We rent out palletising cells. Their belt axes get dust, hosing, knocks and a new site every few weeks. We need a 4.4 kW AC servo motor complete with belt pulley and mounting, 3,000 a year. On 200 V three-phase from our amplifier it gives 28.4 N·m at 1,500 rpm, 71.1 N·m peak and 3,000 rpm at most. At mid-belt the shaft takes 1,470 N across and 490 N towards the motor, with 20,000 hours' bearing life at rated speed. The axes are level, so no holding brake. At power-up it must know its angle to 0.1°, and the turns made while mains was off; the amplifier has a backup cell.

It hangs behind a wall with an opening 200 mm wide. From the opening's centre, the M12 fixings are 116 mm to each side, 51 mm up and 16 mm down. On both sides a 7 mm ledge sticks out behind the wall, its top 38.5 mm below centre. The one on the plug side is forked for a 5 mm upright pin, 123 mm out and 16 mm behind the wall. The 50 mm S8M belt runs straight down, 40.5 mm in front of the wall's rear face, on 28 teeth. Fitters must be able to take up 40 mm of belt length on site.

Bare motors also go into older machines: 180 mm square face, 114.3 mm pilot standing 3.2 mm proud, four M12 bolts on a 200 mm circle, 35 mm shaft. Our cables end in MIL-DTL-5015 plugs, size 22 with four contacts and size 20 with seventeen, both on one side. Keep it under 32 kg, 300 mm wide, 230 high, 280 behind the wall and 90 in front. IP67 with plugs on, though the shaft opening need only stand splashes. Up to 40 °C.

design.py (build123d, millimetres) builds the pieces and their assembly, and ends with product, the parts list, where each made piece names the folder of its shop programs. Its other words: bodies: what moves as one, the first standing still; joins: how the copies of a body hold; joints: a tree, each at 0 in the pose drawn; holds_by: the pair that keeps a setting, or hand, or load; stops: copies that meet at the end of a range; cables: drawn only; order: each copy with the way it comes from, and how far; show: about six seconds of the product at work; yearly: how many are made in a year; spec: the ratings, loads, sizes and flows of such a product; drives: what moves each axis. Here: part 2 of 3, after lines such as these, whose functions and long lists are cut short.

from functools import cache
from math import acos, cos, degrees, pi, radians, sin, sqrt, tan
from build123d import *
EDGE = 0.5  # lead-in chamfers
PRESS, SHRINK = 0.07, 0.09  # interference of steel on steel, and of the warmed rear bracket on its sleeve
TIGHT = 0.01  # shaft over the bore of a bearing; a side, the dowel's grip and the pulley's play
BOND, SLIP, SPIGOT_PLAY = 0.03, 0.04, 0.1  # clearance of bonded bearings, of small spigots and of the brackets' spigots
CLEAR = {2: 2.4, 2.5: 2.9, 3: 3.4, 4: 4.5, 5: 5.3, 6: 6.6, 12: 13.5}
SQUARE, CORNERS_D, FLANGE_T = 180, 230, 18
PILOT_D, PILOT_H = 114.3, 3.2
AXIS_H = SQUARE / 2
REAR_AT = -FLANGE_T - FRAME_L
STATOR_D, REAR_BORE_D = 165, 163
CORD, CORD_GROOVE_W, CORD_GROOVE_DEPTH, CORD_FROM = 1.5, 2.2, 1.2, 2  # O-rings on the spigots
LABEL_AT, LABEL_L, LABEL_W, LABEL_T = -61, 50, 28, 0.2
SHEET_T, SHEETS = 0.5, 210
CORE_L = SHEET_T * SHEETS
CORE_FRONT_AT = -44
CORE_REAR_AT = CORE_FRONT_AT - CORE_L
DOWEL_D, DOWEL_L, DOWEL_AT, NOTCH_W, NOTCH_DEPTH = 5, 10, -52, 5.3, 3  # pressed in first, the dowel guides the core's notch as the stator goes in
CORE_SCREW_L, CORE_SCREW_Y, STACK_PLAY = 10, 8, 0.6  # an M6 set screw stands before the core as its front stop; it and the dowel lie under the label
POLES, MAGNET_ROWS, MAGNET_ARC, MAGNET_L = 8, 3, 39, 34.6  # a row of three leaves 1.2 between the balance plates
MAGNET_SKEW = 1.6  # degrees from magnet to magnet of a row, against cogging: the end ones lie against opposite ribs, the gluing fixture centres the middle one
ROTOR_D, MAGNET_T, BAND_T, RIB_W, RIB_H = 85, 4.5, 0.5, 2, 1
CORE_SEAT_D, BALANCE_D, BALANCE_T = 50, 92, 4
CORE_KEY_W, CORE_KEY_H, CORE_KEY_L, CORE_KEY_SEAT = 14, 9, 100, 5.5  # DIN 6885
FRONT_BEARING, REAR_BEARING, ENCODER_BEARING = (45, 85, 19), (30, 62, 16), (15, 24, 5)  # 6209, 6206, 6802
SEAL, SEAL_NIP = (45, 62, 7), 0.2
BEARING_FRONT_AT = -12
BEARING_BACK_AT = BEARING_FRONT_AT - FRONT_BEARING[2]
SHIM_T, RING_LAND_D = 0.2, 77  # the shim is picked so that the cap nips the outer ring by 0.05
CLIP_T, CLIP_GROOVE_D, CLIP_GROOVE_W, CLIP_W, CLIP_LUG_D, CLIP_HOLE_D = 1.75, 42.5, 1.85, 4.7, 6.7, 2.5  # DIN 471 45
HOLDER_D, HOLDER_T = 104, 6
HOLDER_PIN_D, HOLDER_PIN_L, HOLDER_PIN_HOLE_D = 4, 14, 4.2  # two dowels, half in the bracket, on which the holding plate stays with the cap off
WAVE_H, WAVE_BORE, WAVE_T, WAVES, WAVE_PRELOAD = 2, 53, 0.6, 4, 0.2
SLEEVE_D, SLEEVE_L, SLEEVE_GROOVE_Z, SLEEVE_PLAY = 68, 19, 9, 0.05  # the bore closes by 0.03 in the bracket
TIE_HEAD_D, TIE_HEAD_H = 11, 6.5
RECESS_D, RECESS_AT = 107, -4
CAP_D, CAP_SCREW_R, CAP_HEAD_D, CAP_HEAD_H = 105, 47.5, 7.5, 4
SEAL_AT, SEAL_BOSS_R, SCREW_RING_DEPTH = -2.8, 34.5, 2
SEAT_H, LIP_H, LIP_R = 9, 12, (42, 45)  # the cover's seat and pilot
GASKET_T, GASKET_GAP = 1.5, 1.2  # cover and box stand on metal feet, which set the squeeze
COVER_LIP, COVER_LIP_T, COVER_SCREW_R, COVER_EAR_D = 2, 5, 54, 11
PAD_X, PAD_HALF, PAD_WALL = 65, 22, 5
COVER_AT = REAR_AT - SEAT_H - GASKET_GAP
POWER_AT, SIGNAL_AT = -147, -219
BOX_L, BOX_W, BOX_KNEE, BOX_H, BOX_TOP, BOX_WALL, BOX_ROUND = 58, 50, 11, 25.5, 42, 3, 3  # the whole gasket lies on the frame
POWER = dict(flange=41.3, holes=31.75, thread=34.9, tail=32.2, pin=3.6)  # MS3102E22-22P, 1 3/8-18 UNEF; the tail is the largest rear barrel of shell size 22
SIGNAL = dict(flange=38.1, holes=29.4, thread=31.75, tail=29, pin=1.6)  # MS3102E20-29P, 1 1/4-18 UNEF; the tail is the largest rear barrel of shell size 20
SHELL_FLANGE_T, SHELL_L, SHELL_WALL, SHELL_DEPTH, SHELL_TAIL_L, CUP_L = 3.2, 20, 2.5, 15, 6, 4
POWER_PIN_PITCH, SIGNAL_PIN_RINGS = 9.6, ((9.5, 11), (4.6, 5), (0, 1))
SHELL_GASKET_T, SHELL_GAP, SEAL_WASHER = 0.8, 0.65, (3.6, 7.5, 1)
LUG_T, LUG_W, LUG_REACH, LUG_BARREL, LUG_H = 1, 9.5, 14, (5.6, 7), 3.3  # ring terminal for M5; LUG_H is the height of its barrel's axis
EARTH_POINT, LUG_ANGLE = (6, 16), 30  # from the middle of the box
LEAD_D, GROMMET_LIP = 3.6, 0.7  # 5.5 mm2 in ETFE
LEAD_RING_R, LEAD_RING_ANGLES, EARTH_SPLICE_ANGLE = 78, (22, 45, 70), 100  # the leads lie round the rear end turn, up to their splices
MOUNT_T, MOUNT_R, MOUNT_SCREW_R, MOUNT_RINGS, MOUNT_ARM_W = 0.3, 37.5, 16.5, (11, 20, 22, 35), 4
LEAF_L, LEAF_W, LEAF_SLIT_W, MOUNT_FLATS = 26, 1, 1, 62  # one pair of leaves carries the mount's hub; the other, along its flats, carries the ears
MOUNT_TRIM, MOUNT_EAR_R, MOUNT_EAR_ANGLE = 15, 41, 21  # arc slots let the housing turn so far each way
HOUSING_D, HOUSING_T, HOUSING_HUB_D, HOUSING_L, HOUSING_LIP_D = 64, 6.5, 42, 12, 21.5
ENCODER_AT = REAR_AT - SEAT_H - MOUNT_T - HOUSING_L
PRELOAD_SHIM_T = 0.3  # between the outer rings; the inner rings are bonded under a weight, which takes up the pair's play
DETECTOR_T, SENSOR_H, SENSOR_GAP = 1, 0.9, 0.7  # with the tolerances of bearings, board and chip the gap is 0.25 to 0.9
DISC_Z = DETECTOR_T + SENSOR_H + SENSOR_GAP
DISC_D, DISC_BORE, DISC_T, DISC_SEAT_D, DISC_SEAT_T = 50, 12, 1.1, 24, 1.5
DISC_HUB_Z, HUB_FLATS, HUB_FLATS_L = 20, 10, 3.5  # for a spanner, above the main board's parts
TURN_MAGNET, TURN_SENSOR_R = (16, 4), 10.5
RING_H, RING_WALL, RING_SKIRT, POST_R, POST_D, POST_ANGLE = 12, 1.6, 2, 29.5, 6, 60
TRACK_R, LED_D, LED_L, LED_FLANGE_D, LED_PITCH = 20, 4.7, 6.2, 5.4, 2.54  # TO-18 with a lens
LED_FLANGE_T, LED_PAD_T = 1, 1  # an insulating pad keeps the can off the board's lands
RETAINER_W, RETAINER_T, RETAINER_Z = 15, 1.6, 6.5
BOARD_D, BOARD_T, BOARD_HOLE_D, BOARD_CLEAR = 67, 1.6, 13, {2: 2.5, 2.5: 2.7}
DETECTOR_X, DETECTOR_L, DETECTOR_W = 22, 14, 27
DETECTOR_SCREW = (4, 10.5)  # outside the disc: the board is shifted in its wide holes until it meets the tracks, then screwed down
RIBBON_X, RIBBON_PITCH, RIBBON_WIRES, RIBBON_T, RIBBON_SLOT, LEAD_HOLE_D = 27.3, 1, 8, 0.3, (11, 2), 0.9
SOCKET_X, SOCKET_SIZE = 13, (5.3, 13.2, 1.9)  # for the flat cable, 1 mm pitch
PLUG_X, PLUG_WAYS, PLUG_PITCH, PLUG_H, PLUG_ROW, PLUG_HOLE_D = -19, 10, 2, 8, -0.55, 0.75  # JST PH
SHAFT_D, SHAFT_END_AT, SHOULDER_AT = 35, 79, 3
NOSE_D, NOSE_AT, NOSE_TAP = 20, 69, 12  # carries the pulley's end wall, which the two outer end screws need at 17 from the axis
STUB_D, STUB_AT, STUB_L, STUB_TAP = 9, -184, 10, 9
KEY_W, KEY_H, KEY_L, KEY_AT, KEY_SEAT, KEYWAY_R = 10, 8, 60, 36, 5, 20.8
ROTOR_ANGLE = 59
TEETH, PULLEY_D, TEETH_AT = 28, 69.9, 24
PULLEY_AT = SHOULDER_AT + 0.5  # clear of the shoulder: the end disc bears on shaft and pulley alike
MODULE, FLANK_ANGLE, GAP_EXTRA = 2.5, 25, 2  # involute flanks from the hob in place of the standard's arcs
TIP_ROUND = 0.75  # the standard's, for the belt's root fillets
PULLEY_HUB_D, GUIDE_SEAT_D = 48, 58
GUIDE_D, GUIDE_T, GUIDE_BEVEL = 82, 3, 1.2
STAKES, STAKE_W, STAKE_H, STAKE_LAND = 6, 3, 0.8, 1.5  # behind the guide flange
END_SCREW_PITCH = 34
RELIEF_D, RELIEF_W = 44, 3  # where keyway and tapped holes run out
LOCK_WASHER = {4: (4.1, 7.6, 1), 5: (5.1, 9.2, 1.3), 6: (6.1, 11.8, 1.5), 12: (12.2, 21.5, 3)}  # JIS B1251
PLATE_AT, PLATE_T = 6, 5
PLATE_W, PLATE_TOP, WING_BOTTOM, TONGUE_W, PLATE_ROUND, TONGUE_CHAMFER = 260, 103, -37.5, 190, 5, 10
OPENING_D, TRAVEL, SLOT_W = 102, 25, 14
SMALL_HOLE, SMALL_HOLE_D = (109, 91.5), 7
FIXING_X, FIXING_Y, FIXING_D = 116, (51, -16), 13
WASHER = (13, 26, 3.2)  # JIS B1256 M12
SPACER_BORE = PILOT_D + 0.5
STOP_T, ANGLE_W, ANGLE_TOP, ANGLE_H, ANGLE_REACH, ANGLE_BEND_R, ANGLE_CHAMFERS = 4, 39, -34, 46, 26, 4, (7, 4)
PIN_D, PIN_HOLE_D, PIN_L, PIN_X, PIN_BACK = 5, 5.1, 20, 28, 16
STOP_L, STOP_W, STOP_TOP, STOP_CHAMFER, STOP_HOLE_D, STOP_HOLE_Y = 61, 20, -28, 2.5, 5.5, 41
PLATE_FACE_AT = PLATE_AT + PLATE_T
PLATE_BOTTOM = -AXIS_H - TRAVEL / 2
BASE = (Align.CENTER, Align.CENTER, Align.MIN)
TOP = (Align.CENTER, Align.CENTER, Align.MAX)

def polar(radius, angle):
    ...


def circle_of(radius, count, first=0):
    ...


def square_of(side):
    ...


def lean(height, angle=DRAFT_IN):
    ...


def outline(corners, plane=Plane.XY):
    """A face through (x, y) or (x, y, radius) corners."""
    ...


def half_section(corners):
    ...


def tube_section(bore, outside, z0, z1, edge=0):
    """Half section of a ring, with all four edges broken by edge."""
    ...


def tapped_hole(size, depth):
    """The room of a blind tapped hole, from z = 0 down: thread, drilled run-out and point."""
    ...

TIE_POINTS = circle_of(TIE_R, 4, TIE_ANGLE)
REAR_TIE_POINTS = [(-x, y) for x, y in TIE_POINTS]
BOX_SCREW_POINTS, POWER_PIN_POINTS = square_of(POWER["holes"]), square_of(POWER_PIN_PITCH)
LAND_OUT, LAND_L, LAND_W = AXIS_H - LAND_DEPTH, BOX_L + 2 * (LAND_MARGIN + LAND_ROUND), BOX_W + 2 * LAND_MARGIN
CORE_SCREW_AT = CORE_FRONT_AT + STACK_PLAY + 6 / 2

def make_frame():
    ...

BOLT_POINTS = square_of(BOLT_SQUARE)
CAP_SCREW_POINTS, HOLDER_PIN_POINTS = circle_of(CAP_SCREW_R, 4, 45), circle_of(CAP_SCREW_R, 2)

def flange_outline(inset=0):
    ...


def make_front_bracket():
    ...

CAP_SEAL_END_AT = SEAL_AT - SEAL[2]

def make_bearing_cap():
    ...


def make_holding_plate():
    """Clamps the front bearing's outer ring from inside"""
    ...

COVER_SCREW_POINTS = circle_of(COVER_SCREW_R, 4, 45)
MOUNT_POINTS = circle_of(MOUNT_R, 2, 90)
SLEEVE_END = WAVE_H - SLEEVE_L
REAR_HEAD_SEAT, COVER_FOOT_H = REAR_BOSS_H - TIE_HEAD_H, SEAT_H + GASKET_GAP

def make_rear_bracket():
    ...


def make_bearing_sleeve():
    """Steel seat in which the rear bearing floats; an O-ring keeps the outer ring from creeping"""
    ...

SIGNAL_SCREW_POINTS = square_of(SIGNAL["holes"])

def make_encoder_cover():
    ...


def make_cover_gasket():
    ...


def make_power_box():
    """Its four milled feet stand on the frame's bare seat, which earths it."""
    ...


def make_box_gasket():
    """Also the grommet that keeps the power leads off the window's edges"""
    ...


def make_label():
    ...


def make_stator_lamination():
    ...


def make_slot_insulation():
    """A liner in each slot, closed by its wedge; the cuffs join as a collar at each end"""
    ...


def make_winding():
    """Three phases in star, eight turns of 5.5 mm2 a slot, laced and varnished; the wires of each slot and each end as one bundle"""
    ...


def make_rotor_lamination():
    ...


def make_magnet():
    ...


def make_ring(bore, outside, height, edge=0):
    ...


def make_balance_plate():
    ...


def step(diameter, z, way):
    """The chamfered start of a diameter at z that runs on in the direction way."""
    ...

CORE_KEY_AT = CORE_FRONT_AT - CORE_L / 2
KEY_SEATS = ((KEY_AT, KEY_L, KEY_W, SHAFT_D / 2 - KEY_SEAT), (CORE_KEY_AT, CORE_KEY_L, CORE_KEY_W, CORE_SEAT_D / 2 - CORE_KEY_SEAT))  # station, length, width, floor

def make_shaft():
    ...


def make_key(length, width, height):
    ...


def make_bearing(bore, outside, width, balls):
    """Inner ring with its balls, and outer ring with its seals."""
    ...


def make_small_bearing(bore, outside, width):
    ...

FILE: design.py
def make_shaft_seal():
    bore, outside, width = SEAL
    a, b = bore / 2, outside / 2
    with BuildPart() as seal:
        revolve(half_section([(b, 0), (b, width), (a + 1, width), (a + 1, width - 2), (a - SEAL_NIP, 2), (a + 1, 0.8), (a + 2.5, 0.8), (a + 2.5, width - 1.5), (b - 1.5, width - 1.5), (b - 1.5, 0)]))
    return seal.part


def make_circlip():
    lugs = [polar((CLIP_GROOVE_D + CLIP_LUG_D) / 2, angle) for angle in (-11, 11)]
    with BuildPart() as clip:
        with BuildSketch():
            with Locations((-CLIP_W / 4, 0)):
                Circle(CLIP_GROOVE_D / 2 + 0.75 * CLIP_W)
            Rectangle(CLIP_GROOVE_D, 2 * lugs[1][1], align=(Align.MIN, Align.CENTER), mode=Mode.SUBTRACT)
            with Locations(*lugs):
                Circle(CLIP_LUG_D / 2 + 0.1)
                Circle(CLIP_HOLE_D / 2, mode=Mode.SUBTRACT)
            Circle(CLIP_GROOVE_D / 2, mode=Mode.SUBTRACT)
        extrude(amount=CLIP_T)
    return clip.part


def make_wave_washer():
    outside, rise, stations = REAR_BEARING[1] - 0.5, WAVE_H + WAVE_PRELOAD - WAVE_T, 12
    with BuildPart() as washer:
        for wave in range(WAVES):
            levels = [(wave + k / stations, rise * sin(pi * k / stations) ** 2) for k in range(stations + 1)]
            loft([half_section(tube_section(WAVE_BORE, outside, z, z + WAVE_T)).rotate(Axis.Z, 360 * turn / WAVES) for turn, z in levels])
    return washer.part


def make_o_ring(bore):
    with BuildPart() as ring:
        Torus((bore + CORD) / 2, CORD / 2)
    return ring.part


# ---------------------------------------------------------------- Encoder

POST_POINTS = circle_of(POST_R, 3, POST_ANGLE)
HOUSING_SCREW_POINTS = circle_of(MOUNT_SCREW_R, 2)
DETECTOR_POINTS = [(DETECTOR_SCREW[0], way * DETECTOR_SCREW[1]) for way in (-1, 1)]
RIBBON_POINTS = [(RIBBON_X, (k - (RIBBON_WIRES - 1) / 2) * RIBBON_PITCH) for k in range(RIBBON_WIRES)]
LED_POINTS = [(TRACK_R, -LED_PITCH / 2), (TRACK_R, LED_PITCH / 2)]
PLUG_POINTS = [(PLUG_ROW, (k - (PLUG_WAYS - 1) / 2) * PLUG_PITCH) for k in range(PLUG_WAYS)]
HOUSING_TAP = 6
HOUSING_OUTSIDE = [*step(HOUSING_HUB_D, -HOUSING_L, 1), (HOUSING_HUB_D / 2, -HOUSING_T), *step(HOUSING_D, -HOUSING_T, 1), *step(HOUSING_D, 0, -1)[::-1]]
HOUSING_BORE_R, HOUSING_BORE_L = (ENCODER_BEARING[1] + BOND) / 2, 2 * ENCODER_BEARING[2] + PRELOAD_SHIM_T
HOUSING_INSIDE = [(HOUSING_BORE_R + EDGE, 0), (HOUSING_BORE_R, -EDGE), (HOUSING_BORE_R, -HOUSING_BORE_L), (HOUSING_LIP_D / 2, -HOUSING_BORE_L), (HOUSING_LIP_D / 2, -HOUSING_L)]


def make_encoder_housing():
    with BuildPart() as housing:
        revolve(half_section(HOUSING_OUTSIDE + HOUSING_INSIDE))
        with Locations(*POST_POINTS):
            Hole(2.5 / 2)
        with Locations(*[(DETECTOR_X + x, y) for x, y in DETECTOR_POINTS]):
            Hole(2 / 2)
        with Locations(*[Pos(x, y, -HOUSING_L) * Rot(180, 0, 0) for x, y in HOUSING_SCREW_POINTS]):
            add(tapped_hole(3, HOUSING_TAP), mode=Mode.SUBTRACT)
    return housing.part


HUB_START = ENCODER_AT - STUB_AT
HUB_JOURNAL_D, HUB_SHOULDER_D = ENCODER_BEARING[0] - BOND, ENCODER_BEARING[0] + 2.5
HUB_OUTSIDE = [*step(HUB_JOURNAL_D, HUB_START, 1), (HUB_JOURNAL_D / 2, 0), (HUB_SHOULDER_D / 2, 0), (HUB_SHOULDER_D / 2, DISC_Z - DISC_SEAT_T), (DISC_SEAT_D / 2, DISC_Z - DISC_SEAT_T), (DISC_SEAT_D / 2, DISC_Z),
               ((DISC_BORE - SLIP) / 2, DISC_Z), *step(DISC_BORE - SLIP, DISC_HUB_Z, -1)[::-1]]
HUB_INSIDE = [(STUB_D / 2 + EDGE, HUB_START), (STUB_D / 2, HUB_START + EDGE), (STUB_D / 2, HUB_START + STUB_L + 0.5), (CLEAR[4] / 2, HUB_START + STUB_L + 0.5), (CLEAR[4] / 2, DISC_HUB_Z)]


def make_encoder_shaft():
    """While direct current holds the rotor on a pole, a spanner on the flats turns it to the code's zero, and holds it as its screw is tightened."""
    with BuildPart() as hub:
        revolve(half_section(HUB_OUTSIDE + HUB_INSIDE[::-1]))
        with Locations((0, 0, DISC_HUB_Z)), PolarLocations(HUB_FLATS / 2, 2):
            Box(DISC_BORE, DISC_BORE, HUB_FLATS_L, align=(Align.MIN, Align.CENTER, Align.MAX), mode=Mode.SUBTRACT)
    return hub.part


def make_spring_mount():
    """Holds the encoder against turning; it gives along the shaft and, by two crossed pairs of leaves, across it. The commutation angle is trimmed in its arc slots."""
    hole, inner, gap, outer = MOUNT_RINGS
    with BuildPart() as mount:
        with BuildSketch() as sketch:
            Circle(outer)
            Rectangle(2 * outer, MOUNT_FLATS, mode=Mode.INTERSECT)
            with BuildSketch():
                with PolarLocations(0, 2):
                    Polygon((0, 0), polar(2 * MOUNT_EAR_R, 90 - MOUNT_EAR_ANGLE), polar(2 * MOUNT_EAR_R, 90 + MOUNT_EAR_ANGLE), align=None)
                Circle(MOUNT_EAR_R, mode=Mode.INTERSECT)
            with BuildSketch(mode=Mode.SUBTRACT) as slits:
                Circle(gap)
                Rectangle(2 * gap, LEAF_L)
                Circle(inner, mode=Mode.SUBTRACT)
                Rectangle(2 * outer, MOUNT_ARM_W, mode=Mode.SUBTRACT)
                fillet(slits.vertices(), 0.8)
            fillet(sketch.vertices().filter_by(lambda v: Vector(v).length > outer - 0.01 and abs(v.Y) > hole), 2)
            with PolarLocations(gap + LEAF_W + LEAF_SLIT_W / 2, 2):
                SlotOverall(LEAF_L, LEAF_SLIT_W, rotation=90, mode=Mode.SUBTRACT)
            with GridLocations(0, MOUNT_FLATS - 2 * LEAF_W - LEAF_SLIT_W, 1, 2):
                SlotOverall(LEAF_L, LEAF_SLIT_W, mode=Mode.SUBTRACT)
            with GridLocations(LEAF_L + MOUNT_ARM_W, MOUNT_FLATS + LEAF_SLIT_W, 2, 2):
                SlotOverall(LEAF_L, LEAF_SLIT_W, mode=Mode.SUBTRACT)
            Circle(hole, mode=Mode.SUBTRACT)
            with Locations(*HOUSING_SCREW_POINTS):
                Circle(CLEAR[3] / 2, mode=Mode.SUBTRACT)
            with PolarLocations(0, 2):
                SlotArc(Edge.make_circle(MOUNT_R, start_angle=90 - MOUNT_TRIM, end_angle=90 + MOUNT_TRIM), CLEAR[3], mode=Mode.SUBTRACT)
        extrude(amount=MOUNT_T)
    return mount.part


RING_BORE_R = HOUSING_D / 2 + 0.1


def make_dust_ring():
    """Closes the disc's room, carries the main board and holds the emitter."""
    slope = lean(RING_H + RING_SKIRT, 0.6)
    with BuildPart() as ring:
        revolve(half_section([(RING_BORE_R + slope / 7, -RING_SKIRT), (RING_BORE_R + RING_WALL - slope, -RING_SKIRT), (RING_BORE_R + RING_WALL, RING_H), (RING_BORE_R - slope * 6 / 7, RING_H)]))
        with Locations(*POST_POINTS):
            Cone(POST_D / 2, POST_D / 2 + slope, RING_H, align=BASE)
        with BuildSketch(Plane.XY.offset(RING_H)):
            with Locations((RING_BORE_R, 0)):
                RectangleRounded(RING_BORE_R - TRACK_R + LED_FLANGE_D, RETAINER_W, 2, align=(Align.MAX, Align.CENTER))
            with Locations((RIBBON_X, 0)):
                SlotOverall(*RIBBON_SLOT, rotation=90, mode=Mode.SUBTRACT)
        extrude(amount=-RETAINER_T)
        with Locations((TRACK_R, 0, RING_H)):
            Cone(LED_FLANGE_D / 2 + 1, LED_FLANGE_D / 2 + 1.1, RING_H - RETAINER_Z, align=TOP)
            Cone(LED_D / 2 + 0.1, LED_D / 2 + 0.2, RING_H - RETAINER_Z, align=TOP, mode=Mode.SUBTRACT)
            Cylinder(LED_FLANGE_D / 2 + 0.15, LED_FLANGE_T + LED_PAD_T, align=TOP, mode=Mode.SUBTRACT)
        with Locations(*POST_POINTS):
            Cone(CLEAR[2.5] / 2 - 0.05, CLEAR[2.5] / 2 - 0.05 + slope, RING_H, align=BASE, mode=Mode.SUBTRACT)
    return ring.part


def make_main_board():
    with BuildPart() as board:
        Cylinder(BOARD_D / 2, BOARD_T, align=BASE)
        Hole(BOARD_HOLE_D / 2)
        with Locations(*POST_POINTS):
            Hole(BOARD_CLEAR[2.5] / 2)
        with BuildSketch():
            with Locations((RIBBON_X, 0)):
                SlotOverall(*RIBBON_SLOT, rotation=90)
        extrude(amount=BOARD_T, mode=Mode.SUBTRACT)
        with Locations(*LED_POINTS):
            Hole(LEAD_HOLE_D / 2)
        with Locations(*[(PLUG_X + x, y) for x, y in PLUG_POINTS]):
            Hole(PLUG_HOLE_D / 2)
    return board.part


def make_detector_board():
    with BuildPart() as board:
        with BuildSketch():
            RectangleRounded(DETECTOR_L, DETECTOR_W, 2.5)
            with Locations(*DETECTOR_POINTS):
                Circle(BOARD_CLEAR[2] / 2, mode=Mode.SUBTRACT)
        extrude(amount=DETECTOR_T)
    return board.part


def make_ribbon_socket():
    """Latching socket for the flat cable, its mouth toward +X."""
    length, width, height = SOCKET_SIZE
    with BuildPart() as socket:
        Box(length, width, height, align=BASE)
        with Locations((length / 2, 0, height / 2)):
            Box(length, (RIBBON_WIRES + 1) * RIBBON_PITCH + 0.1, 2 * RIBBON_T, mode=Mode.SUBTRACT)
    return socket.part


def make_emitter_pad():
    with BuildPart() as pad:
        Cylinder(LED_FLANGE_D / 2, LED_PAD_T, align=BASE)
        with GridLocations(0, LED_PITCH, 1, 2):
            Hole(LEAD_HOLE_D / 2)
    return pad.part


def make_emitter():
    """Its flange's back on z = 0, shining toward -z."""
    with BuildPart() as lamp:
        Cylinder(LED_D / 2, LED_L, align=TOP)
        fillet(lamp.edges().sort_by(Axis.Z)[0], LED_D / 3)
        Cylinder(LED_FLANGE_D / 2, LED_FLANGE_T, align=TOP)
        with GridLocations(0, LED_PITCH, 1, 2):
            Box(0.5, 0.5, LED_PAD_T + BOARD_T + 1, align=BASE)
    return lamp.part


def make_plug():
    """The board's keyed socket with the harness plug in it."""
    with BuildPart() as plug:
        Box(4.5, (PLUG_WAYS + 1) * PLUG_PITCH - 0.1, PLUG_H - 2, align=BASE)
        Box(3, PLUG_WAYS * PLUG_PITCH + 1.8, PLUG_H, align=BASE)
        with Locations((1.5, 0, PLUG_H - 2)):
            Box(1.4, 4, 2, align=BASE)
        with Locations(*PLUG_POINTS):
            Box(0.5, 0.5, BOARD_T + 1.8, align=TOP)
    return plug.part


# ---------------------------------------------------------------- Receptacles

SIGNAL_PIN_POINTS = [p for radius, count in SIGNAL_PIN_RINGS for p in circle_of(radius, count, 90)]
MOUTH_Z = SHELL_FLANGE_T + SHELL_L


def make_receptacle(size, pins):
    bore = size["thread"] / 2 - SHELL_WALL
    with BuildPart() as shell:
        with BuildSketch():
            RectangleRounded(size["flange"], size["flange"], 3.5)
            with Locations(*square_of(size["holes"])):
                Circle(3.2 / 2, mode=Mode.SUBTRACT)
        extrude(amount=SHELL_FLANGE_T)
        Cylinder(size["thread"] / 2, MOUTH_Z, align=BASE)
        chamfer(shell.edges().sort_by(Axis.Z)[-1], 0.8)
        Cylinder(size["tail"] / 2, SHELL_TAIL_L, align=TOP)
        with BuildSketch(Plane.XY.offset(MOUTH_Z)):
            Circle(bore)
            with Locations((bore, 0)):  # the key that clocks the plug
                Rectangle(2.4, 2.4, mode=Mode.SUBTRACT)
        extrude(amount=-SHELL_DEPTH, mode=Mode.SUBTRACT)
        with Locations(*pins):
            Hole(size["pin"] / 2)
    return shell.part


def make_contact(size):
    """A pin, with its solder cup behind the insert."""
    with BuildPart() as pin:
        Cylinder(size["pin"] / 2, MOUTH_Z - 1.5, align=BASE)
        fillet(pin.edges().sort_by(Axis.Z)[-1], 0.4 * size["pin"])
        Cylinder(size["pin"] / 2, SHELL_TAIL_L, align=TOP)
        with Locations((0, 0, -SHELL_TAIL_L)):
            Cylinder(0.7 * size["pin"], CUP_L, align=TOP)
    return pin.part


def make_shell_gasket(size):
    with BuildPart() as gasket:
        with BuildSketch():
            RectangleRounded(size["flange"], size["flange"], 3.5)
            Circle(size["tail"] / 2 + 0.3, mode=Mode.SUBTRACT)
            with Locations(*square_of(size["holes"])):
                Circle(CLEAR[3] / 2, mode=Mode.SUBTRACT)
        extrude(amount=SHELL_GASKET_T)
    return gasket.part


def make_earth_lug():
    """Its barrel points along -X."""
    barrel_d, barrel_l = LUG_BARREL
    with BuildPart() as lug:
        with BuildSketch():
            Circle(LUG_W / 2)
            Rectangle(LUG_REACH - barrel_l / 2, barrel_d - 1, align=(Align.MAX, Align.CENTER))
            Circle(CLEAR[5] / 2, mode=Mode.SUBTRACT)
        extrude(amount=LUG_T)
        with Locations((barrel_l / 2 - LUG_REACH, 0, LUG_H)):
            Cylinder(barrel_d / 2, barrel_l, rotation=(0, 90, 0))
    return lug.part


# ---------------------------------------------------------------- Pulley, z from its hub's face

PULLEY_L, TEETH_Z = SHAFT_END_AT - PULLEY_AT, TEETH_AT - PULLEY_AT
GUIDE_SEAT_Z = TEETH_Z - GUIDE_T - STAKE_LAND
PULLEY_BORE_R, WALL_Z = (SHAFT_D + 2 * TIGHT) / 2, NOSE_AT + 1 - PULLEY_AT
PULLEY_OUTSIDE = [*step(PULLEY_HUB_D, 0, 1), (PULLEY_HUB_D / 2, GUIDE_SEAT_Z), *step(GUIDE_SEAT_D + PRESS, GUIDE_SEAT_Z, 1), ((GUIDE_SEAT_D + PRESS) / 2, TEETH_Z), (GUIDE_D / 2, TEETH_Z), (GUIDE_D / 2, PULLEY_L)]
PULLEY_INSIDE = [(PULLEY_BORE_R + EDGE, 0), (PULLEY_BORE_R, EDGE), (PULLEY_BORE_R, WALL_Z), (NOSE_D / 2 + EDGE, WALL_Z), (NOSE_D / 2, WALL_Z + EDGE), (NOSE_D / 2, PULLEY_L)]
END_SCREW_POINTS = circle_of(END_SCREW_PITCH / 2, 2, 90)
RELIEF_Z = WALL_Z - EDGE


@cache
def toothed_outline():
    rim, pitch_r = PULLEY_D / 2, MODULE * TEETH / 2
    base_r, root_r = pitch_r * cos(radians(FLANK_ANGLE)), pitch_r - 1.25 * MODULE
    involute = lambda a: tan(a) - a
    half = lambda r: degrees((pi * MODULE / 2 + GAP_EXTRA) / 2 / pitch_r - involute(radians(FLANK_ANGLE)) + involute(acos(base_r / r)))
    with BuildSketch() as groove:
        with BuildLine():
            for way in (1, -1):
                foot, middle, top = (polar(r, way * half(r)) for r in (root_r, (root_r + pitch_r) / 2, pitch_r))
                ThreePointArc(foot, middle, top)
                Line(top, (pitch_r + 1, 0))
            ThreePointArc(polar(root_r, half(root_r)), (root_r, 0), polar(root_r, -half(root_r)))
        make_face()
    with BuildSketch() as wheel:
        Circle(rim)
        with PolarLocations(0, TEETH):
            add(groove.sketch, mode=Mode.SUBTRACT)
        fillet(wheel.vertices().filter_by(lambda v: Vector(v).length > rim - 0.01), TIP_ROUND)
    return wheel.face()


@cache
def pulley_blank():
    with BuildPart() as pulley:
        extrude(toothed_outline(), PULLEY_L)
        revolve(half_section(PULLEY_OUTSIDE + PULLEY_INSIDE[::-1]), mode=Mode.INTERSECT)
        with Locations((0, 0, RELIEF_Z)):
            Cylinder(RELIEF_D / 2, RELIEF_W, align=TOP, mode=Mode.SUBTRACT)
            Box(KEYWAY_R, KEY_W, RELIEF_Z, align=(Align.MIN, Align.CENTER, Align.MAX), mode=Mode.SUBTRACT)
            with Locations(*END_SCREW_POINTS):
                Cylinder(6 / 2, PULLEY_L - RELIEF_Z, align=BASE, mode=Mode.SUBTRACT)
    return pulley.part


def make_pulley():
    """With the rim of its seat staked over the guide flange."""
    rim = (GUIDE_SEAT_D + PRESS) / 2
    with BuildPart() as pulley:
        add(pulley_blank())
        with Locations((0, 0, TEETH_Z - GUIDE_T)), PolarLocations(rim, STAKES):
            Box(2 * STAKE_H, STAKE_W, STAKE_H, align=TOP)
        with Locations((0, 0, GUIDE_SEAT_Z)), PolarLocations(rim - EDGE - STAKE_H, STAKES):
            Box(STAKE_H, STAKE_W, STAKE_H, align=BASE, mode=Mode.SUBTRACT)
    return pulley.part


GUIDE_BORE = [(GUIDE_SEAT_D / 2 + EDGE, GUIDE_T), (GUIDE_SEAT_D / 2, GUIDE_T - EDGE), (GUIDE_SEAT_D / 2, 0)]
GUIDE_RIM = [(GUIDE_D / 2, GUIDE_T - GUIDE_BEVEL), (PULLEY_D / 2 + 0.5, GUIDE_T)]


def make_guide_flange():
    with BuildPart() as flange:
        revolve(half_section([*GUIDE_BORE, (GUIDE_D / 2, 0), *GUIDE_RIM]))
    return flange.part


def make_end_disc():
    with BuildPart() as disc:
        Cylinder(GUIDE_D / 2, GUIDE_T, align=BASE)
        with Locations((0, 0), *END_SCREW_POINTS):
            Hole(CLEAR[6] / 2)
    return disc.part


# ---------------------------------------------------------------- Tension plate

PLATE_HALF = [(TONGUE_W / 2 - TONGUE_CHAMFER, PLATE_BOTTOM), (TONGUE_W / 2, PLATE_BOTTOM + TONGUE_CHAMFER), (TONGUE_W / 2, WING_BOTTOM, 2.5), (PLATE_W / 2, WING_BOTTOM, PLATE_ROUND), (PLATE_W / 2, PLATE_TOP, PLATE_ROUND)]
SLOT_L = TRAVEL + 12.1


def make_tension_plate():
    with BuildPart() as plate:
        with BuildSketch():
            add(outline(PLATE_HALF + [(-x, *rest) for x, *rest in PLATE_HALF[::-1]]))
            Circle(OPENING_D / 2, mode=Mode.SUBTRACT)
            with Locations(*BOLT_POINTS):
                SlotOverall(SLOT_L, SLOT_W, rotation=90, mode=Mode.SUBTRACT)
            for x, y, diameter in ((*SMALL_HOLE, SMALL_HOLE_D), *[(FIXING_X, y, FIXING_D) for y in FIXING_Y]):
                with Locations((-x, y), (x, y)):
                    Circle(diameter / 2, mode=Mode.SUBTRACT)
        extrude(amount=PLATE_T)
    return plate.part


def make_stop_angle():
    """Its outer corner along -X from the origin, the long leg down and the short one toward -Z."""
    t, r = STOP_T, ANGLE_BEND_R
    section = outline([(0, 0, r + t), (0, -ANGLE_H), (-t, -ANGLE_H), (-t, -t, r), (-ANGLE_REACH, -t), (-ANGLE_REACH, 0)], Plane(origin=(0, 0, 0), x_dir=(0, 0, 1), z_dir=(-1, 0, 0)))
    with BuildPart() as angle:
        extrude(section, ANGLE_W, dir=(-1, 0, 0))
        chamfer(angle.faces().sort_by(Axis.X)[0].edges().sort_by(Axis.Y)[0], ANGLE_CHAMFERS[0])
        chamfer(angle.faces().sort_by(Axis.X)[0].edges().sort_by(Axis.Z)[0], ANGLE_CHAMFERS[1])
        with Locations(Pos(-PIN_X, 0, -PIN_BACK) * Rot(-90, 0, 0)):
            Hole(PIN_HOLE_D / 2, t)
    return angle.part


def make_stop_pin():
    with BuildPart() as pin:
        Cylinder(PIN_D / 2, PIN_L, align=BASE)
    return pin.part


def make_stop_lug():
    with BuildPart() as lug:
        with BuildSketch() as sketch:
            Rectangle(STOP_W, STOP_L, align=(Align.MIN, Align.MAX))
            chamfer(sketch.vertices().group_by(Axis.X)[-1], STOP_CHAMFER)
            with Locations((STOP_W / 2, -STOP_HOLE_Y)):
                Circle(STOP_HOLE_D / 2, mode=Mode.SUBTRACT)
        extrude(amount=STOP_T)
    return lug.part


def make_spacer():
    """Sits on the pilot, which is wider than the plate's opening, and leads the clamp load and the heat of the whole flange into the plate."""
    with BuildPart() as spacer:
        with BuildSketch():
            add(flange_outline())
            Circle(SPACER_BORE / 2, mode=Mode.SUBTRACT)
            with Locations(*BOLT_POINTS):
                Circle(CLEAR[12] / 2, mode=Mode.SUBTRACT)
        extrude(amount=PLATE_AT)
    return spacer.part


# ---------------------------------------------------------------- Fasteners

SOCKET_HEAD = {4: (7, 3), 6: (10, 5), 12: (18, 10)}  # ISO 4762: head, key
PAN_HEAD = {2: (4, 1.6), 2.5: (5, 2.1), 3: (5.6, 2.4), 5: (9.5, 3.7)}  # ISO 7045: head, height
NUT_FLATS, NUT_H = 18, 10.8  # ISO 4032 M12


def make_cap_screw(size, length):
    head, key = SOCKET_HEAD[size]
    with BuildPart() as screw:
        Cylinder(head / 2, size, align=BASE)
        chamfer(screw.edges().sort_by(Axis.Z)[-1], size / 12)
        Cylinder(size / 2, length, align=TOP)
        chamfer(screw.edges().sort_by(Axis.Z)[0], min(size / 10, 0.6))
        with BuildSketch(Plane.XY.offset(size)):
            RegularPolygon(key / 2, 6, major_radius=False)
        extrude(amount=-0.55 * size, mode=Mode.SUBTRACT)
    return screw.part


def make_pan_screw(size, length):
    head, height = PAN_HEAD[size]
    with BuildPart() as screw:
        Cylinder(head / 2, height, align=BASE)
        fillet(screw.edges().sort_by(Axis.Z)[-1], 0.55 * height)
        Cylinder(size / 2, length, align=TOP)
        with BuildSketch(Plane.XY.offset(height)):
            with PolarLocations(0, 2, 0, 180):
                Rectangle(0.5 * head, 0.12 * head)
        extrude(amount=-0.55 * height, mode=Mode.SUBTRACT)
    return screw.part


def make_set_screw(size, length):
    with BuildPart() as screw:
        Cylinder(size / 2, length, align=TOP)
        chamfer(screw.edges().filter_by(GeomType.CIRCLE), size / 12)
        with BuildSketch():
            RegularPolygon(size / 4, 6, major_radius=False)
        extrude(amount=-0.55 * size, mode=Mode.SUBTRACT)
    return screw.part


def make_nut():
    flats, corners = NUT_FLATS / 2, NUT_FLATS / sqrt(3)
    drop = (corners + 0.1 - flats) * tan(radians(30))
    with BuildPart() as nut:
        with BuildSketch():
            RegularPolygon(corners, 6)
        extrude(amount=NUT_H)
        revolve(half_section([(6, 0), (flats - 0.1, 0), (corners + 0.1, drop), (corners + 0.1, NUT_H - drop), (flats - 0.1, NUT_H), (6, NUT_H)]), mode=Mode.INTERSECT)
    return nut.part


def make_dowel(diameter, length):
    with BuildPart() as dowel:
        Cylinder(diameter / 2, length, align=BASE)
        chamfer(dowel.edges().filter_by(GeomType.CIRCLE), diameter / 10)
    return dowel.part


def make_lock_washer(size):
    bore, outside, height = LOCK_WASHER[size]
    with BuildPart() as washer:
        revolve(half_section(tube_section(bore, outside, 0, height, height / 10)), revolution_arc=354)
    return washer.part


# ---------------------------------------------------------------- Places

AXIS = Plane(origin=(0, 0, AXIS_H), x_dir=(0, 1, 0), z_dir=(1, 0, 0)).location
BACK = Rot(0, 180, 0)


def at(station, point=(0, 0), angle=0):
    """On the motor, with Z toward the pulley."""
    return AXIS * Pos(*point, station) * Rot(0, 0, angle)


def rear(station, point=(0, 0), z=0):
    """On the motor, with Z toward the encoder and X toward the receptacles."""
    return at(station) * BACK * Pos(*point, z)


def rotor(station, point=(0, 0), angle=0):
    return at(station, angle=ROTOR_ANGLE + angle) * Pos(*point)


def side(station, out, point=(0, 0)):
    """On the receptacles' side, out from the axis, with Z outward."""
    return Plane(origin=(station, -out, AXIS_H), x_dir=(1, 0, 0), z_dir=(0, -1, 0)).location * Pos(*point)


GASKET_BED, SHELL_BED = (GASKET_GAP - GASKET_T) / 2, (SHELL_GAP - SHELL_GASKET_T) / 2
POWER_OUT, SIGNAL_OUT = LAND_OUT + BOX_H + SHELL_GAP, PAD_X + SHELL_GAP
SHELL_HEAD_Z = SHELL_FLANGE_T + SEAL_WASHER[2]
CORD_Z = CORD_FROM + CORD_GROOVE_W / 2
NUT_AT = PLATE_FACE_AT + WASHER[2] + LOCK_WASHER[12][2]
DISC_FACE_AT = SHAFT_END_AT + GUIDE_T
DISC_SCREW_POINTS = [(0, 0), *END_SCREW_POINTS]
NUT_ANGLES = (40, 15, 10, 0)
PIN_TOP = AXIS_H - 0.2  # just under the label
EARTH = side(POWER_AT, LAND_OUT, EARTH_POINT) * Rot(0, 0, LUG_ANGLE)
ENCODER_BEARING_Z = (-HOUSING_BORE_L, -ENCODER_BEARING[2])

if __name__ == "__main__":
    stator_sheet, rotor_sheet, magnet = make_stator_lamination(), make_rotor_lamination(), make_magnet()
    front_inner, front_outer = make_bearing(*FRONT_BEARING, 10)
    rear_inner, rear_outer = make_bearing(*REAR_BEARING, 9)
    small_inner, small_outer = make_small_bearing(*ENCODER_BEARING)
    balance_plate, washer, nut, holder_pin = make_balance_plate(), make_ring(*WASHER, 0.3), make_nut(), make_dowel(HOLDER_PIN_D, HOLDER_PIN_L)
    lock_washer, end_washer = make_lock_washer(12), make_lock_washer(6)
    seal_washer, screw_ring = make_ring(*SEAL_WASHER), make_o_ring(4)
    bolt, tie_screw, end_screw = make_cap_screw(12, 50), make_cap_screw(6, 20), make_cap_screw(6, 12)
    front_screw, cap_screw, cover_screw = make_cap_screw(6, 25), make_cap_screw(4, 35), make_cap_screw(4, 12)
    box_screw, shell_screw, mount_screw = make_pan_screw(3, 35), make_pan_screw(3, 10), make_pan_screw(3, 5)
    board_screw, detector_screw = make_pan_screw(2.5, 20), make_pan_screw(2, 5)
    power_pin, signal_pin = make_contact(POWER), make_contact(SIGNAL)
    assembly = Compound(children=[
        at(PLATE_AT, (0, TRAVEL / 2)) * make_tension_plate(),  # Tension plate-1
        at(PLATE_FACE_AT, (-TONGUE_W / 2, ANGLE_TOP)) * make_stop_angle(),  # Stop angle-1
        side(PLATE_FACE_AT, TONGUE_W / 2 - STOP_T, (0, STOP_TOP)) * make_stop_lug(),  # Stop lug-1
        Pos(PLATE_FACE_AT - PIN_BACK, -TONGUE_W / 2 - PIN_X, AXIS_H + ANGLE_TOP - STOP_T) * make_stop_pin(),  # Stop pin-1
        at(0) * make_spacer(),  # Spacer-1
        *[at(-FLANGE_T - WASHER[2], p) * BACK * bolt for p in BOLT_POINTS],  # Bolt
        *[at(z, p) * washer for z in (PLATE_FACE_AT, -FLANGE_T - WASHER[2]) for p in BOLT_POINTS],  # Washer
        *[at(PLATE_FACE_AT + WASHER[2], p) * lock_washer for p in BOLT_POINTS],  # Lock washer
        *[at(NUT_AT, p, a) * nut for p, a in zip(BOLT_POINTS, NUT_ANGLES)],  # Nut
        at(REAR_AT) * make_frame(),  # Frame-1
        side(DOWEL_AT, PIN_TOP - DOWEL_L) * make_dowel(DOWEL_D, DOWEL_L),  # Stator dowel-1
        side(CORE_SCREW_AT, PIN_TOP, (0, CORE_SCREW_Y)) * make_set_screw(6, CORE_SCREW_L),  # Stator screw-1
        side(LABEL_AT, AXIS_H) * make_label(),  # Rating label-1
        *[at(CORE_REAR_AT + k * SHEET_T) * stator_sheet for k in range(SHEETS)],  # Stator lamination
        at(CORE_REAR_AT) * make_slot_insulation(),  # Slot insulation-1
        at(CORE_REAR_AT) * make_winding(),  # Winding-1
        at(0) * make_front_bracket(),  # Front bracket-1
        at(-FLANGE_T - CORD_Z) * make_o_ring(STATOR_D - 2 * CORD),  # Front O-ring-1
        *[at(-TIE_HEAD_H, p) * front_screw for p in TIE_POINTS],  # Front screw
        *[at(RECESS_AT - SCREW_RING_DEPTH / 2, p) * screw_ring for p in CAP_SCREW_POINTS],  # Screw O-ring
        at(0) * make_bearing_cap(),  # Bearing cap-1
        at(RECESS_AT - CORD_Z) * make_o_ring(FRONT_BEARING[1] - 2 * CORD),  # Cap O-ring-1
        at(CAP_SEAL_END_AT) * make_shaft_seal(),  # Shaft seal-1
        at(BEARING_FRONT_AT) * make_ring(RING_LAND_D, FRONT_BEARING[1] - 0.2, SHIM_T),  # Shim-1
        at(BEARING_BACK_AT - HOLDER_T) * make_holding_plate(),  # Holding plate-1
        *[at(BEARING_BACK_AT - HOLDER_PIN_L / 2, p) * holder_pin for p in HOLDER_PIN_POINTS],  # Holding dowel
        *[at(PILOT_H - CAP_HEAD_H, p) * cap_screw for p in CAP_SCREW_POINTS],  # Cap screw
        at(BEARING_BACK_AT) * front_outer,  # Front bearing outer-1
        at(BEARING_BACK_AT) * front_inner,  # Front bearing inner-1

        at(REAR_AT) * rear_outer,  # Rear bearing outer-1
        at(REAR_AT) * rear_inner,  # Rear bearing inner-1
        rear(REAR_AT) * make_rear_bracket(),  # Rear bracket-1
        rear(REAR_AT, z=SLEEVE_END) * make_bearing_sleeve(),  # Bearing sleeve-1
        rear(REAR_AT, z=SLEEVE_END + SLEEVE_GROOVE_Z) * make_o_ring(REAR_BEARING[1] - 0.5),  # Bearing O-ring-1
        rear(REAR_AT, z=-WAVE_PRELOAD / 2) * make_wave_washer(),  # Wave washer-1
        at(REAR_AT + CORD_Z) * make_o_ring(REAR_BORE_D - 2 * CORD),  # Rear O-ring-1
        *[rear(REAR_AT, p, REAR_HEAD_SEAT) * tie_screw for p in REAR_TIE_POINTS],  # Rear screw
        rotor(0) * make_shaft(),  # Shaft-1
        rotor(CORE_KEY_AT, (KEY_SEATS[1][3], 0)) * make_key(CORE_KEY_L, CORE_KEY_W, CORE_KEY_H),  # Core key-1
        *[rotor(z) * balance_plate for z in (CORE_FRONT_AT, CORE_REAR_AT - BALANCE_T)],  # Balance plate
        *[rotor(CORE_FRONT_AT - (k + 1) * SHEET_T) * rotor_sheet for k in range(SHEETS)],  # Rotor lamination
        *[rotor(CORE_REAR_AT + (row + 0.5) * CORE_L / MAGNET_ROWS - MAGNET_L / 2, angle=(k + 0.5) * 360 / POLES - MAGNET_ARC / 2 + (row - MAGNET_ROWS // 2) * MAGNET_SKEW) * magnet for row in range(MAGNET_ROWS) for k in range(POLES)],  # Magnet
        rotor(CORE_REAR_AT) * make_ring(ROTOR_D + 2 * MAGNET_T, ROTOR_D + 2 * (MAGNET_T + BAND_T), CORE_L),  # Magnet band-1
        rotor(BEARING_FRONT_AT) * make_circlip(),  # Circlip-1
        rotor(KEY_AT, (KEY_SEATS[0][3], 0)) * make_key(KEY_L, KEY_W, KEY_H),  # Pulley key-1
        rotor(PULLEY_AT) * make_pulley(),  # Pulley-1
        rotor(TEETH_AT - GUIDE_T) * make_guide_flange(),  # Guide flange-1
        rotor(SHAFT_END_AT) * make_end_disc(),  # End disc-1
        *[rotor(DISC_FACE_AT, p) * end_washer for p in DISC_SCREW_POINTS],  # End washer
        *[rotor(DISC_FACE_AT + LOCK_WASHER[6][2], p) * end_screw for p in DISC_SCREW_POINTS],  # End screw
        EARTH * make_earth_lug(),  # Earth lug-1
        EARTH * Pos(0, 0, LUG_T) * make_lock_washer(5),  # Earth washer-1
        EARTH * Pos(0, 0, LUG_T + LOCK_WASHER[5][2]) * make_pan_screw(5, 10),  # Earth screw-1
        side(POWER_AT, LAND_OUT + GASKET_BED) * make_box_gasket(),  # Box gasket-1
        side(POWER_AT, LAND_OUT) * make_power_box(),  # Power box-1
        side(POWER_AT, LAND_OUT + BOX_H + SHELL_BED) * make_shell_gasket(POWER),  # Power gasket-1
        side(POWER_AT, POWER_OUT) * make_receptacle(POWER, POWER_PIN_POINTS),  # Power receptacle-1
        *[side(POWER_AT, POWER_OUT, p) * power_pin for p in POWER_PIN_POINTS],  # Power contact
        *[side(POWER_AT, POWER_OUT + SHELL_FLANGE_T, p) * seal_washer for p in BOX_SCREW_POINTS],  # Seal washer
        *[side(POWER_AT, POWER_OUT + SHELL_HEAD_Z, p) * box_screw for p in BOX_SCREW_POINTS],  # Box screw
        rear(REAR_AT, z=SEAT_H) * make_spring_mount(),  # Spring mount-1
        *[rear(REAR_AT, p, SEAT_H + MOUNT_T) * mount_screw for p in MOUNT_POINTS],  # Mount screw
        *[rear(REAR_AT, p, SEAT_H) * BACK * mount_screw for p in HOUSING_SCREW_POINTS],  # Mount screw
        rear(ENCODER_AT) * make_encoder_housing(),  # Encoder housing-1
        *[rear(ENCODER_AT, z=z) * small_outer for z in ENCODER_BEARING_Z],  # Encoder bearing outer
        *[rear(ENCODER_AT, z=z) * small_inner for z in ENCODER_BEARING_Z],  # Encoder bearing inner
        rear(ENCODER_AT, z=ENCODER_BEARING_Z[1] - PRELOAD_SHIM_T) * make_ring(HOUSING_LIP_D, ENCODER_BEARING[1] - 0.2, PRELOAD_SHIM_T),  # Encoder shim-1
        rear(ENCODER_AT) * make_encoder_shaft(),  # Encoder shaft-1
        rear(ENCODER_AT, z=DISC_Z) * make_ring(DISC_BORE, DISC_D, DISC_T),  # Code disc-1
        rear(ENCODER_AT, z=DISC_Z + DISC_T) * make_ring(DISC_BORE, *TURN_MAGNET),  # Turn magnet-1
        rear(ENCODER_AT, z=DISC_HUB_Z) * make_lock_washer(4),  # Small lock washer-1
        rear(ENCODER_AT, z=DISC_HUB_Z + LOCK_WASHER[4][2]) * make_cap_screw(4, 30),  # Encoder screw-1
        rear(ENCODER_AT, (DETECTOR_X, 0)) * make_detector_board(),  # Detector board-1
        *[rear(ENCODER_AT, (DETECTOR_X + x, y), DETECTOR_T) * detector_screw for x, y in DETECTOR_POINTS],  # Detector screw
        rear(ENCODER_AT) * make_dust_ring(),  # Dust ring-1
        rear(ENCODER_AT, (TRACK_R, 0), RING_H - LED_PAD_T) * make_emitter(),  # Emitter-1
        rear(ENCODER_AT, (TRACK_R, 0), RING_H - LED_PAD_T) * make_emitter_pad(),  # Emitter pad-1
        rear(ENCODER_AT, z=RING_H) * make_main_board(),  # Main board-1
        rear(ENCODER_AT, (PLUG_X, 0), RING_H + BOARD_T) * make_plug(),  # Encoder plug-1
        rear(ENCODER_AT, (SOCKET_X, 0), RING_H + BOARD_T) * make_ribbon_socket(),  # Ribbon socket-1
        *[rear(ENCODER_AT, p, RING_H + BOARD_T) * board_screw for p in POST_POINTS],  # Board screw
        rear(REAR_AT, z=SEAT_H + GASKET_BED) * make_cover_gasket(),  # Cover gasket-1
        rear(COVER_AT) * make_encoder_cover(),  # Encoder cover-1
        *[rear(COVER_AT, p, COVER_LIP_T) * cover_screw for p in COVER_SCREW_POINTS],  # Cover screw
        side(SIGNAL_AT, PAD_X + SHELL_BED) * make_shell_gasket(SIGNAL),  # Signal gasket-1
        side(SIGNAL_AT, SIGNAL_OUT) * make_receptacle(SIGNAL, SIGNAL_PIN_POINTS),  # Signal receptacle-1
        *[side(SIGNAL_AT, SIGNAL_OUT, p) * signal_pin for p in SIGNAL_PIN_POINTS],  # Signal contact
        *[side(SIGNAL_AT, SIGNAL_OUT + SHELL_FLANGE_T, p) * seal_washer for p in SIGNAL_SCREW_POINTS],  # Seal washer
        *[side(SIGNAL_AT, SIGNAL_OUT + SHELL_HEAD_Z, p) * shell_screw for p in SIGNAL_SCREW_POINTS],  # Signal screw
    ])

# ---------------------------------------------------------------- Product

BLACK, PLATE_BLACK = "#25282d paint", "#33373c paint"
# The shells' plating conducts: their screws, set without thread locker, earth them through the steel rings of the seal washers.
POWER_SHELL, SIGNAL_SHELL = "sealed receptacle MS3102E22-22P, 4 pins, 46 A 500 V, black zinc shell", "sealed receptacle MS3102E20-29P, 17 pins, 13 A, black zinc shell"


def made(folder, material, finish, **more):
    return {"folder": folder, "material": material, "finish": finish, **more}


def bought(name, material=None, finish=None, **more):
    return {"bought": name, **({"material": material} if material else {}), **({"finish": finish} if finish else {}), **more}


def copies(name, count, first=1):
    return [f"{name}-{k}" for k in range(first, first + count)]


def world(place, point=(0, 0, 0)):
    return [round(v, 2) for v in (place * Pos(*point)).position]


def put(names, way=None, travel=None, **more):
    return {"put": [names] if isinstance(names, str) else names, **({"from": way, "travel": travel} if way else {}), **more}


FRONT, REAR, OUT, IN, UP, DOWN = [1, 0, 0], [-1, 0, 0], [0, -1, 0], [0, 1, 0], [0, 0, 1], [0, 0, -1]
BELT_MIDDLE = world(at((TEETH_AT + SHAFT_END_AT) / 2))
radial = lambda angle: [0, *polar(1, ROTOR_ANGLE + angle)]
STATOR_SHEETS, ROTOR_SHEETS, MAGNETS = copies("Stator lamination", SHEETS), copies("Rotor lamination", SHEETS), copies("Magnet", POLES * MAGNET_ROWS)
CUP_Z = -SHELL_TAIL_L - CUP_L
# Ways of the power leads through the window, from the middle of the box: (along the shaft, up, out from the axis) with the heading there; the lower pins' are mirrored.
FRONT_PIN_WAY = [((1, 3.8, 95), (-0.55, -0.15, -0.8)), ((-4.4, 5.7, 83), (-0.35, 0.5, -0.8))]
REAR_PIN_WAY = [((-6.5, 3.1, 95.5), (-0.25, -0.2, -0.95)), ((-10.1, 6.6, 82), (-0.1, 0.6, -0.8))]
EARTH_LUG_WAY = [((-14.4, 1.4, 89), (-0.45, -0.6, -0.65)), ((-18, -9, 79.5), (0, -0.9, -0.45))]
LEAD_LANES = (-7, -12, -17)  # where they lie side by side on the end turn


def power_lead(colour, start, way, lane, up):
    """From its terminal through the window, and up or down round the rear end turn to its splice."""
    stops = [(lane, angle) for angle in LEAD_RING_ANGLES] + [(LEAD_LANES[1], EARTH_SPLICE_ANGLE)] * (colour == "green")
    ring = [((u, up * LEAD_RING_R * sin(radians(a)), LEAD_RING_R * cos(radians(a))), (0, up * cos(radians(a)), -sin(radians(a)))) for u, a in stops]
    return {"d": LEAD_D, "finish": f"{colour} plastic", "through": [["motor", world(side(POWER_AT, out, (u, v))), [du, -d_out, dv]] for (u, v, out), (du, dv, d_out) in [start, *way, *ring]]}


def pin_lead(colour, pin):
    u, v = POWER_PIN_POINTS[pin]
    way, lane = (FRONT_PIN_WAY, LEAD_LANES[0]) if u > 0 else (REAR_PIN_WAY, LEAD_LANES[1])
    up = 1 if v > 0 else -1
    return power_lead(colour, ((u, v, POWER_OUT + CUP_Z), (0, 0, -1)), [[(a, up * b, c) for a, b, c in stop] for stop in way], lane, up)


def earth_lead():
    (du, dv), (u, v) = polar(-1, LUG_ANGLE), EARTH_POINT
    return power_lead("green", ((u + LUG_REACH * du, v + LUG_REACH * dv, LAND_OUT + LUG_H), (du, dv, 0)), EARTH_LUG_WAY, LEAD_LANES[2], -1)


def ribbon():
    """The flat cable: soldered to the detector board, up through dust ring and main board, and over into its socket."""
    top, bend = RING_H + BOARD_T, 3
    stops = [(RIBBON_X, DETECTOR_T, REAR), (RIBBON_X, top, REAR), (RIBBON_X - bend, top + bend, IN), (SOCKET_X + SOCKET_SIZE[0] / 2, top + SOCKET_SIZE[2] / 2, IN), (SOCKET_X, top + SOCKET_SIZE[2] / 2, IN)]
    return {"d": RIBBON_T, "finish": "orange plastic", "through": [["motor", world(rear(ENCODER_AT, (x, 0), z)), way] for x, z, way in stops]}


def harness(way):
    """Half of the encoder's wires, in a bow that lets the cover come off far enough to unplug them."""
    top, end, bow, rise = RING_H + BOARD_T + PLUG_H, 4 * way, 33 * way, 12
    return {"d": 3, "finish": "grey rubber", "through": [
        ["motor", world(side(SIGNAL_AT, SIGNAL_OUT + CUP_Z, (-SIGNAL_PIN_RINGS[1][0], end))), IN], ["motor", world(rear(ENCODER_AT, (0, bow), top + rise)), IN],
        ["motor", world(rear(ENCODER_AT, (PLUG_X, end + rise * way), top + rise)), [0, 0, -way]], ["motor", world(rear(ENCODER_AT, (PLUG_X, end), top)), FRONT]]}


product = {
    "name": "AC servo motor SGMG-44AWA, 4.4 kW, with pulley and tension plate",
    "yearly": 3000,
    "pieces": {
        "Frame": made("frame", "aluminium 6063-T6", BLACK),
        "Front bracket": made("front_bracket", "aluminium A380", BLACK),
        "Bearing cap": made("bearing_cap", "aluminium A380", "aluminium"),
        "Holding plate": made("holding_plate", "mild steel S235", "zinc steel"),
        "Rear bracket": made("rear_bracket", "aluminium A380", BLACK),
        "Bearing sleeve": made("bearing_sleeve", "steel C45", "steel"),
        "Encoder cover": made("encoder_cover", "aluminium A380", BLACK),
        "Cover gasket": made("cover_gasket", "rubber NBR", "black rubber"),
        "Power box": made("power_box", "aluminium A380", BLACK),
        "Box gasket": made("box_gasket", "rubber NBR", "black rubber"),
        "Stator lamination": made("stator_lamination", "electrical steel M400-50A", "steel"),
        "Rotor lamination": made("rotor_lamination", "electrical steel M400-50A", "steel"),
        "Balance plate": made("balance_plate", "stainless steel 304", "stainless steel"),
        "Shaft": made("shaft", "steel C45", "steel"),
        "Encoder housing": made("encoder_housing", "aluminium 6061-T6", "aluminium"),
        "Encoder shaft": made("encoder_shaft", "stainless steel 303", "stainless steel"),
        "Spring mount": made("spring_mount", "stainless spring steel 301", "stainless steel"),
        "Dust ring": made("dust_ring", "PBT-GF30", "black plastic"),
        "Main board": made("main_board", "FR4", "green plastic"),
        "Detector board": made("detector_board", "FR4", "green plastic"),
        "Pulley": made("pulley", "steel C45", "steel", set=True),
        "Guide flange": made("guide_flange", "mild steel S235", "zinc steel"),
        "End disc": made("end_disc", "mild steel S235", "zinc steel"),
        "Tension plate": made("tension_plate", "mild steel S235", PLATE_BLACK),
        "Stop angle": made("stop_angle", "mild steel S235", PLATE_BLACK),
        "Stop lug": made("stop_lug", "mild steel S235", PLATE_BLACK),
        "Stop pin": made("stop_pin", "structural steel S355", PLATE_BLACK),
        "Spacer": made("spacer", "mild steel S235", "blackened steel"),
        "Winding": bought("enamelled copper wire, class F, wound as a three-phase 8-pole star winding, 200 V 32.7 A", "copper", "copper", grams=2800),
        "Slot insulation": bought("aramid slot liner and wedge paper 0.3, class F", "aramid paper", "#e8dcb0 plastic", grams=60, flexible=True),
        "Magnet": bought("NdFeB arc magnet N38SH, R42.5 x 4.5 x 34.6, 39 degrees", "NdFeB", "nickel", grams=36),
        "Magnet band": bought("resin and glass banding tape 0.5", "glass fibre", "#c9b77a plastic", grams=28),
        "Front bearing outer": bought("ball bearing 6209-2RS, 45 x 85 x 19", "steel", "steel", grams=210),
        "Front bearing inner": bought("ball bearing 6209-2RS, 45 x 85 x 19", "steel", "steel", grams=210),
        "Rear bearing outer": bought("ball bearing 6206-2RS, 30 x 62 x 16", "steel", "steel", grams=100),
        "Rear bearing inner": bought("ball bearing 6206-2RS, 30 x 62 x 16", "steel", "steel", grams=100),
        "Encoder bearing outer": bought("BEARING 6802"),
        "Encoder bearing inner": bought("BEARING 6802"),
        "Shaft seal": bought("radial shaft seal 45 x 62 x 7", "rubber NBR", "black rubber", grams=14),
        "Shim": bought("shim ring 77 x 84.8 x 0.2", "steel", "steel", grams=2),
        "Circlip": bought("circlip DIN 471 45 x 1.75", "spring steel", "blackened steel", grams=8, flexible=True),
        "Wave washer": bought("wave spring washer for a 62 bore, free height 3.2, 150 N at 2", "spring steel", "blackened steel", grams=4, flexible=True),
        "Front O-ring": bought("ORING 162x1.5"),
        "Rear O-ring": bought("ORING 160x1.5"),
        "Bearing O-ring": bought("ORING 61.5x1.5"),
        "Cap O-ring": bought("ORING 82x1.5"),
        "Screw O-ring": bought("ORING 4x1.5"),
        "Core key": bought("parallel key DIN 6885 A 14 x 9 x 100", "steel", "steel", grams=96),
        "Pulley key": bought("parallel key DIN 6885 A 10 x 8 x 60", "steel", "steel", grams=36),
        "Code disc": bought("absolute glass code disc 50 x 12 x 1.1, 1024 lines and a 10-bit chain-code track, 12 bits a turn", "glass", "clear", grams=5),
        "Turn magnet": bought("NdFeB ring magnet N35SH, 16 x 12 x 4, magnetised across", "NdFeB", "nickel", grams=2.6),
        "Encoder shim": bought("shim ring 21.5 x 23.8 x 0.3", "steel", "steel", grams=0.2),
        "Emitter": bought("parallel-beam infrared LED, TO-18 with lens, 870 nm, 20 mA, 125 C", "steel", "gold", grams=0.4),
        "Emitter pad": bought("insulating mounting pad for TO-18, 5.4 x 1", "PA6", "white plastic", grams=0.03),
        "Ribbon socket": bought("flat cable connector Molex 200528, 8 ways, 1 mm pitch, 1 A", "PA6", "white plastic", grams=0.3),
        "Encoder plug": bought("connector JST PH, 10 ways, keyed, 2 A", "PA6", "white plastic", grams=2),
        "Power receptacle": bought(POWER_SHELL, "aluminium", "black zinc", grams=48),
        "Power contact": bought(POWER_SHELL, "brass", "silver", grams=3),
        "Signal receptacle": bought(SIGNAL_SHELL, "aluminium", "black zinc", grams=38),
        "Signal contact": bought(SIGNAL_SHELL, "brass", "silver", grams=0.6),
        "Power gasket": bought("flange gasket for shell size 22", "rubber NBR", "black rubber", grams=1),
        "Signal gasket": bought("flange gasket for shell size 20", "rubber NBR", "black rubber", grams=1),
        "Earth lug": bought("ring terminal M5 for 5.5 mm2", "copper", "tin", grams=2),
        "Rating label": bought("self-adhesive foil label 50 x 28", "aluminium", "#d9dbd8 paint", grams=0.5),
        "Stator dowel": bought("ISO2338 5x10"),
        "Stator screw": bought("ISO4026 M6x10"),
        "Holding dowel": bought("ISO2338 4x14"),
        "Bolt": bought("ISO4762 M12x50", finish="blackened steel"),
        "Nut": bought("ISO4032 M12", finish="blackened steel"),
        "Washer": bought("plain washer JIS B1256 13 x 26 x 3.2", "steel", "blackened steel", grams=10),
        "Lock washer": bought("spring lock washer JIS B1251 M12", "spring steel", "blackened steel", grams=6),
        "End washer": bought("spring lock washer JIS B1251 M6", "spring steel", "blackened steel", grams=1),
        "Earth washer": bought("spring lock washer JIS B1251 M5", "spring steel", "zinc steel", grams=0.4),
        "Small lock washer": bought("spring lock washer JIS B1251 M4", "spring steel", "zinc steel", grams=0.2),
        "Seal washer": bought("bonded seal washer M3, 3.6 x 7.5 x 1, NBR lip", "steel", "blackened steel", grams=0.2),
        "End screw": bought("ISO4762 M6x12", finish="blackened steel"),
        "Front screw": bought("ISO4762 M6x25"),
        "Rear screw": bought("ISO4762 M6x20", finish="blackened steel"),
        "Cap screw": bought("ISO4762 M4x35", finish="zinc steel"),
        "Cover screw": bought("ISO4762 M4x12", finish="blackened steel"),
        "Encoder screw": bought("ISO4762 M4x30"),
        "Box screw": bought("ISO7045 M3x35", finish="blackened steel"),
        "Signal screw": bought("ISO7045 M3x10", finish="blackened steel"),
        "Earth screw": bought("ISO7045 M5x10"),
        "Mount screw": bought("ISO7045 M3x5"),
        "Board screw": bought("ISO7045 M2.5x20"),
        "Detector screw": bought("ISO7045 M2x5"),
    },
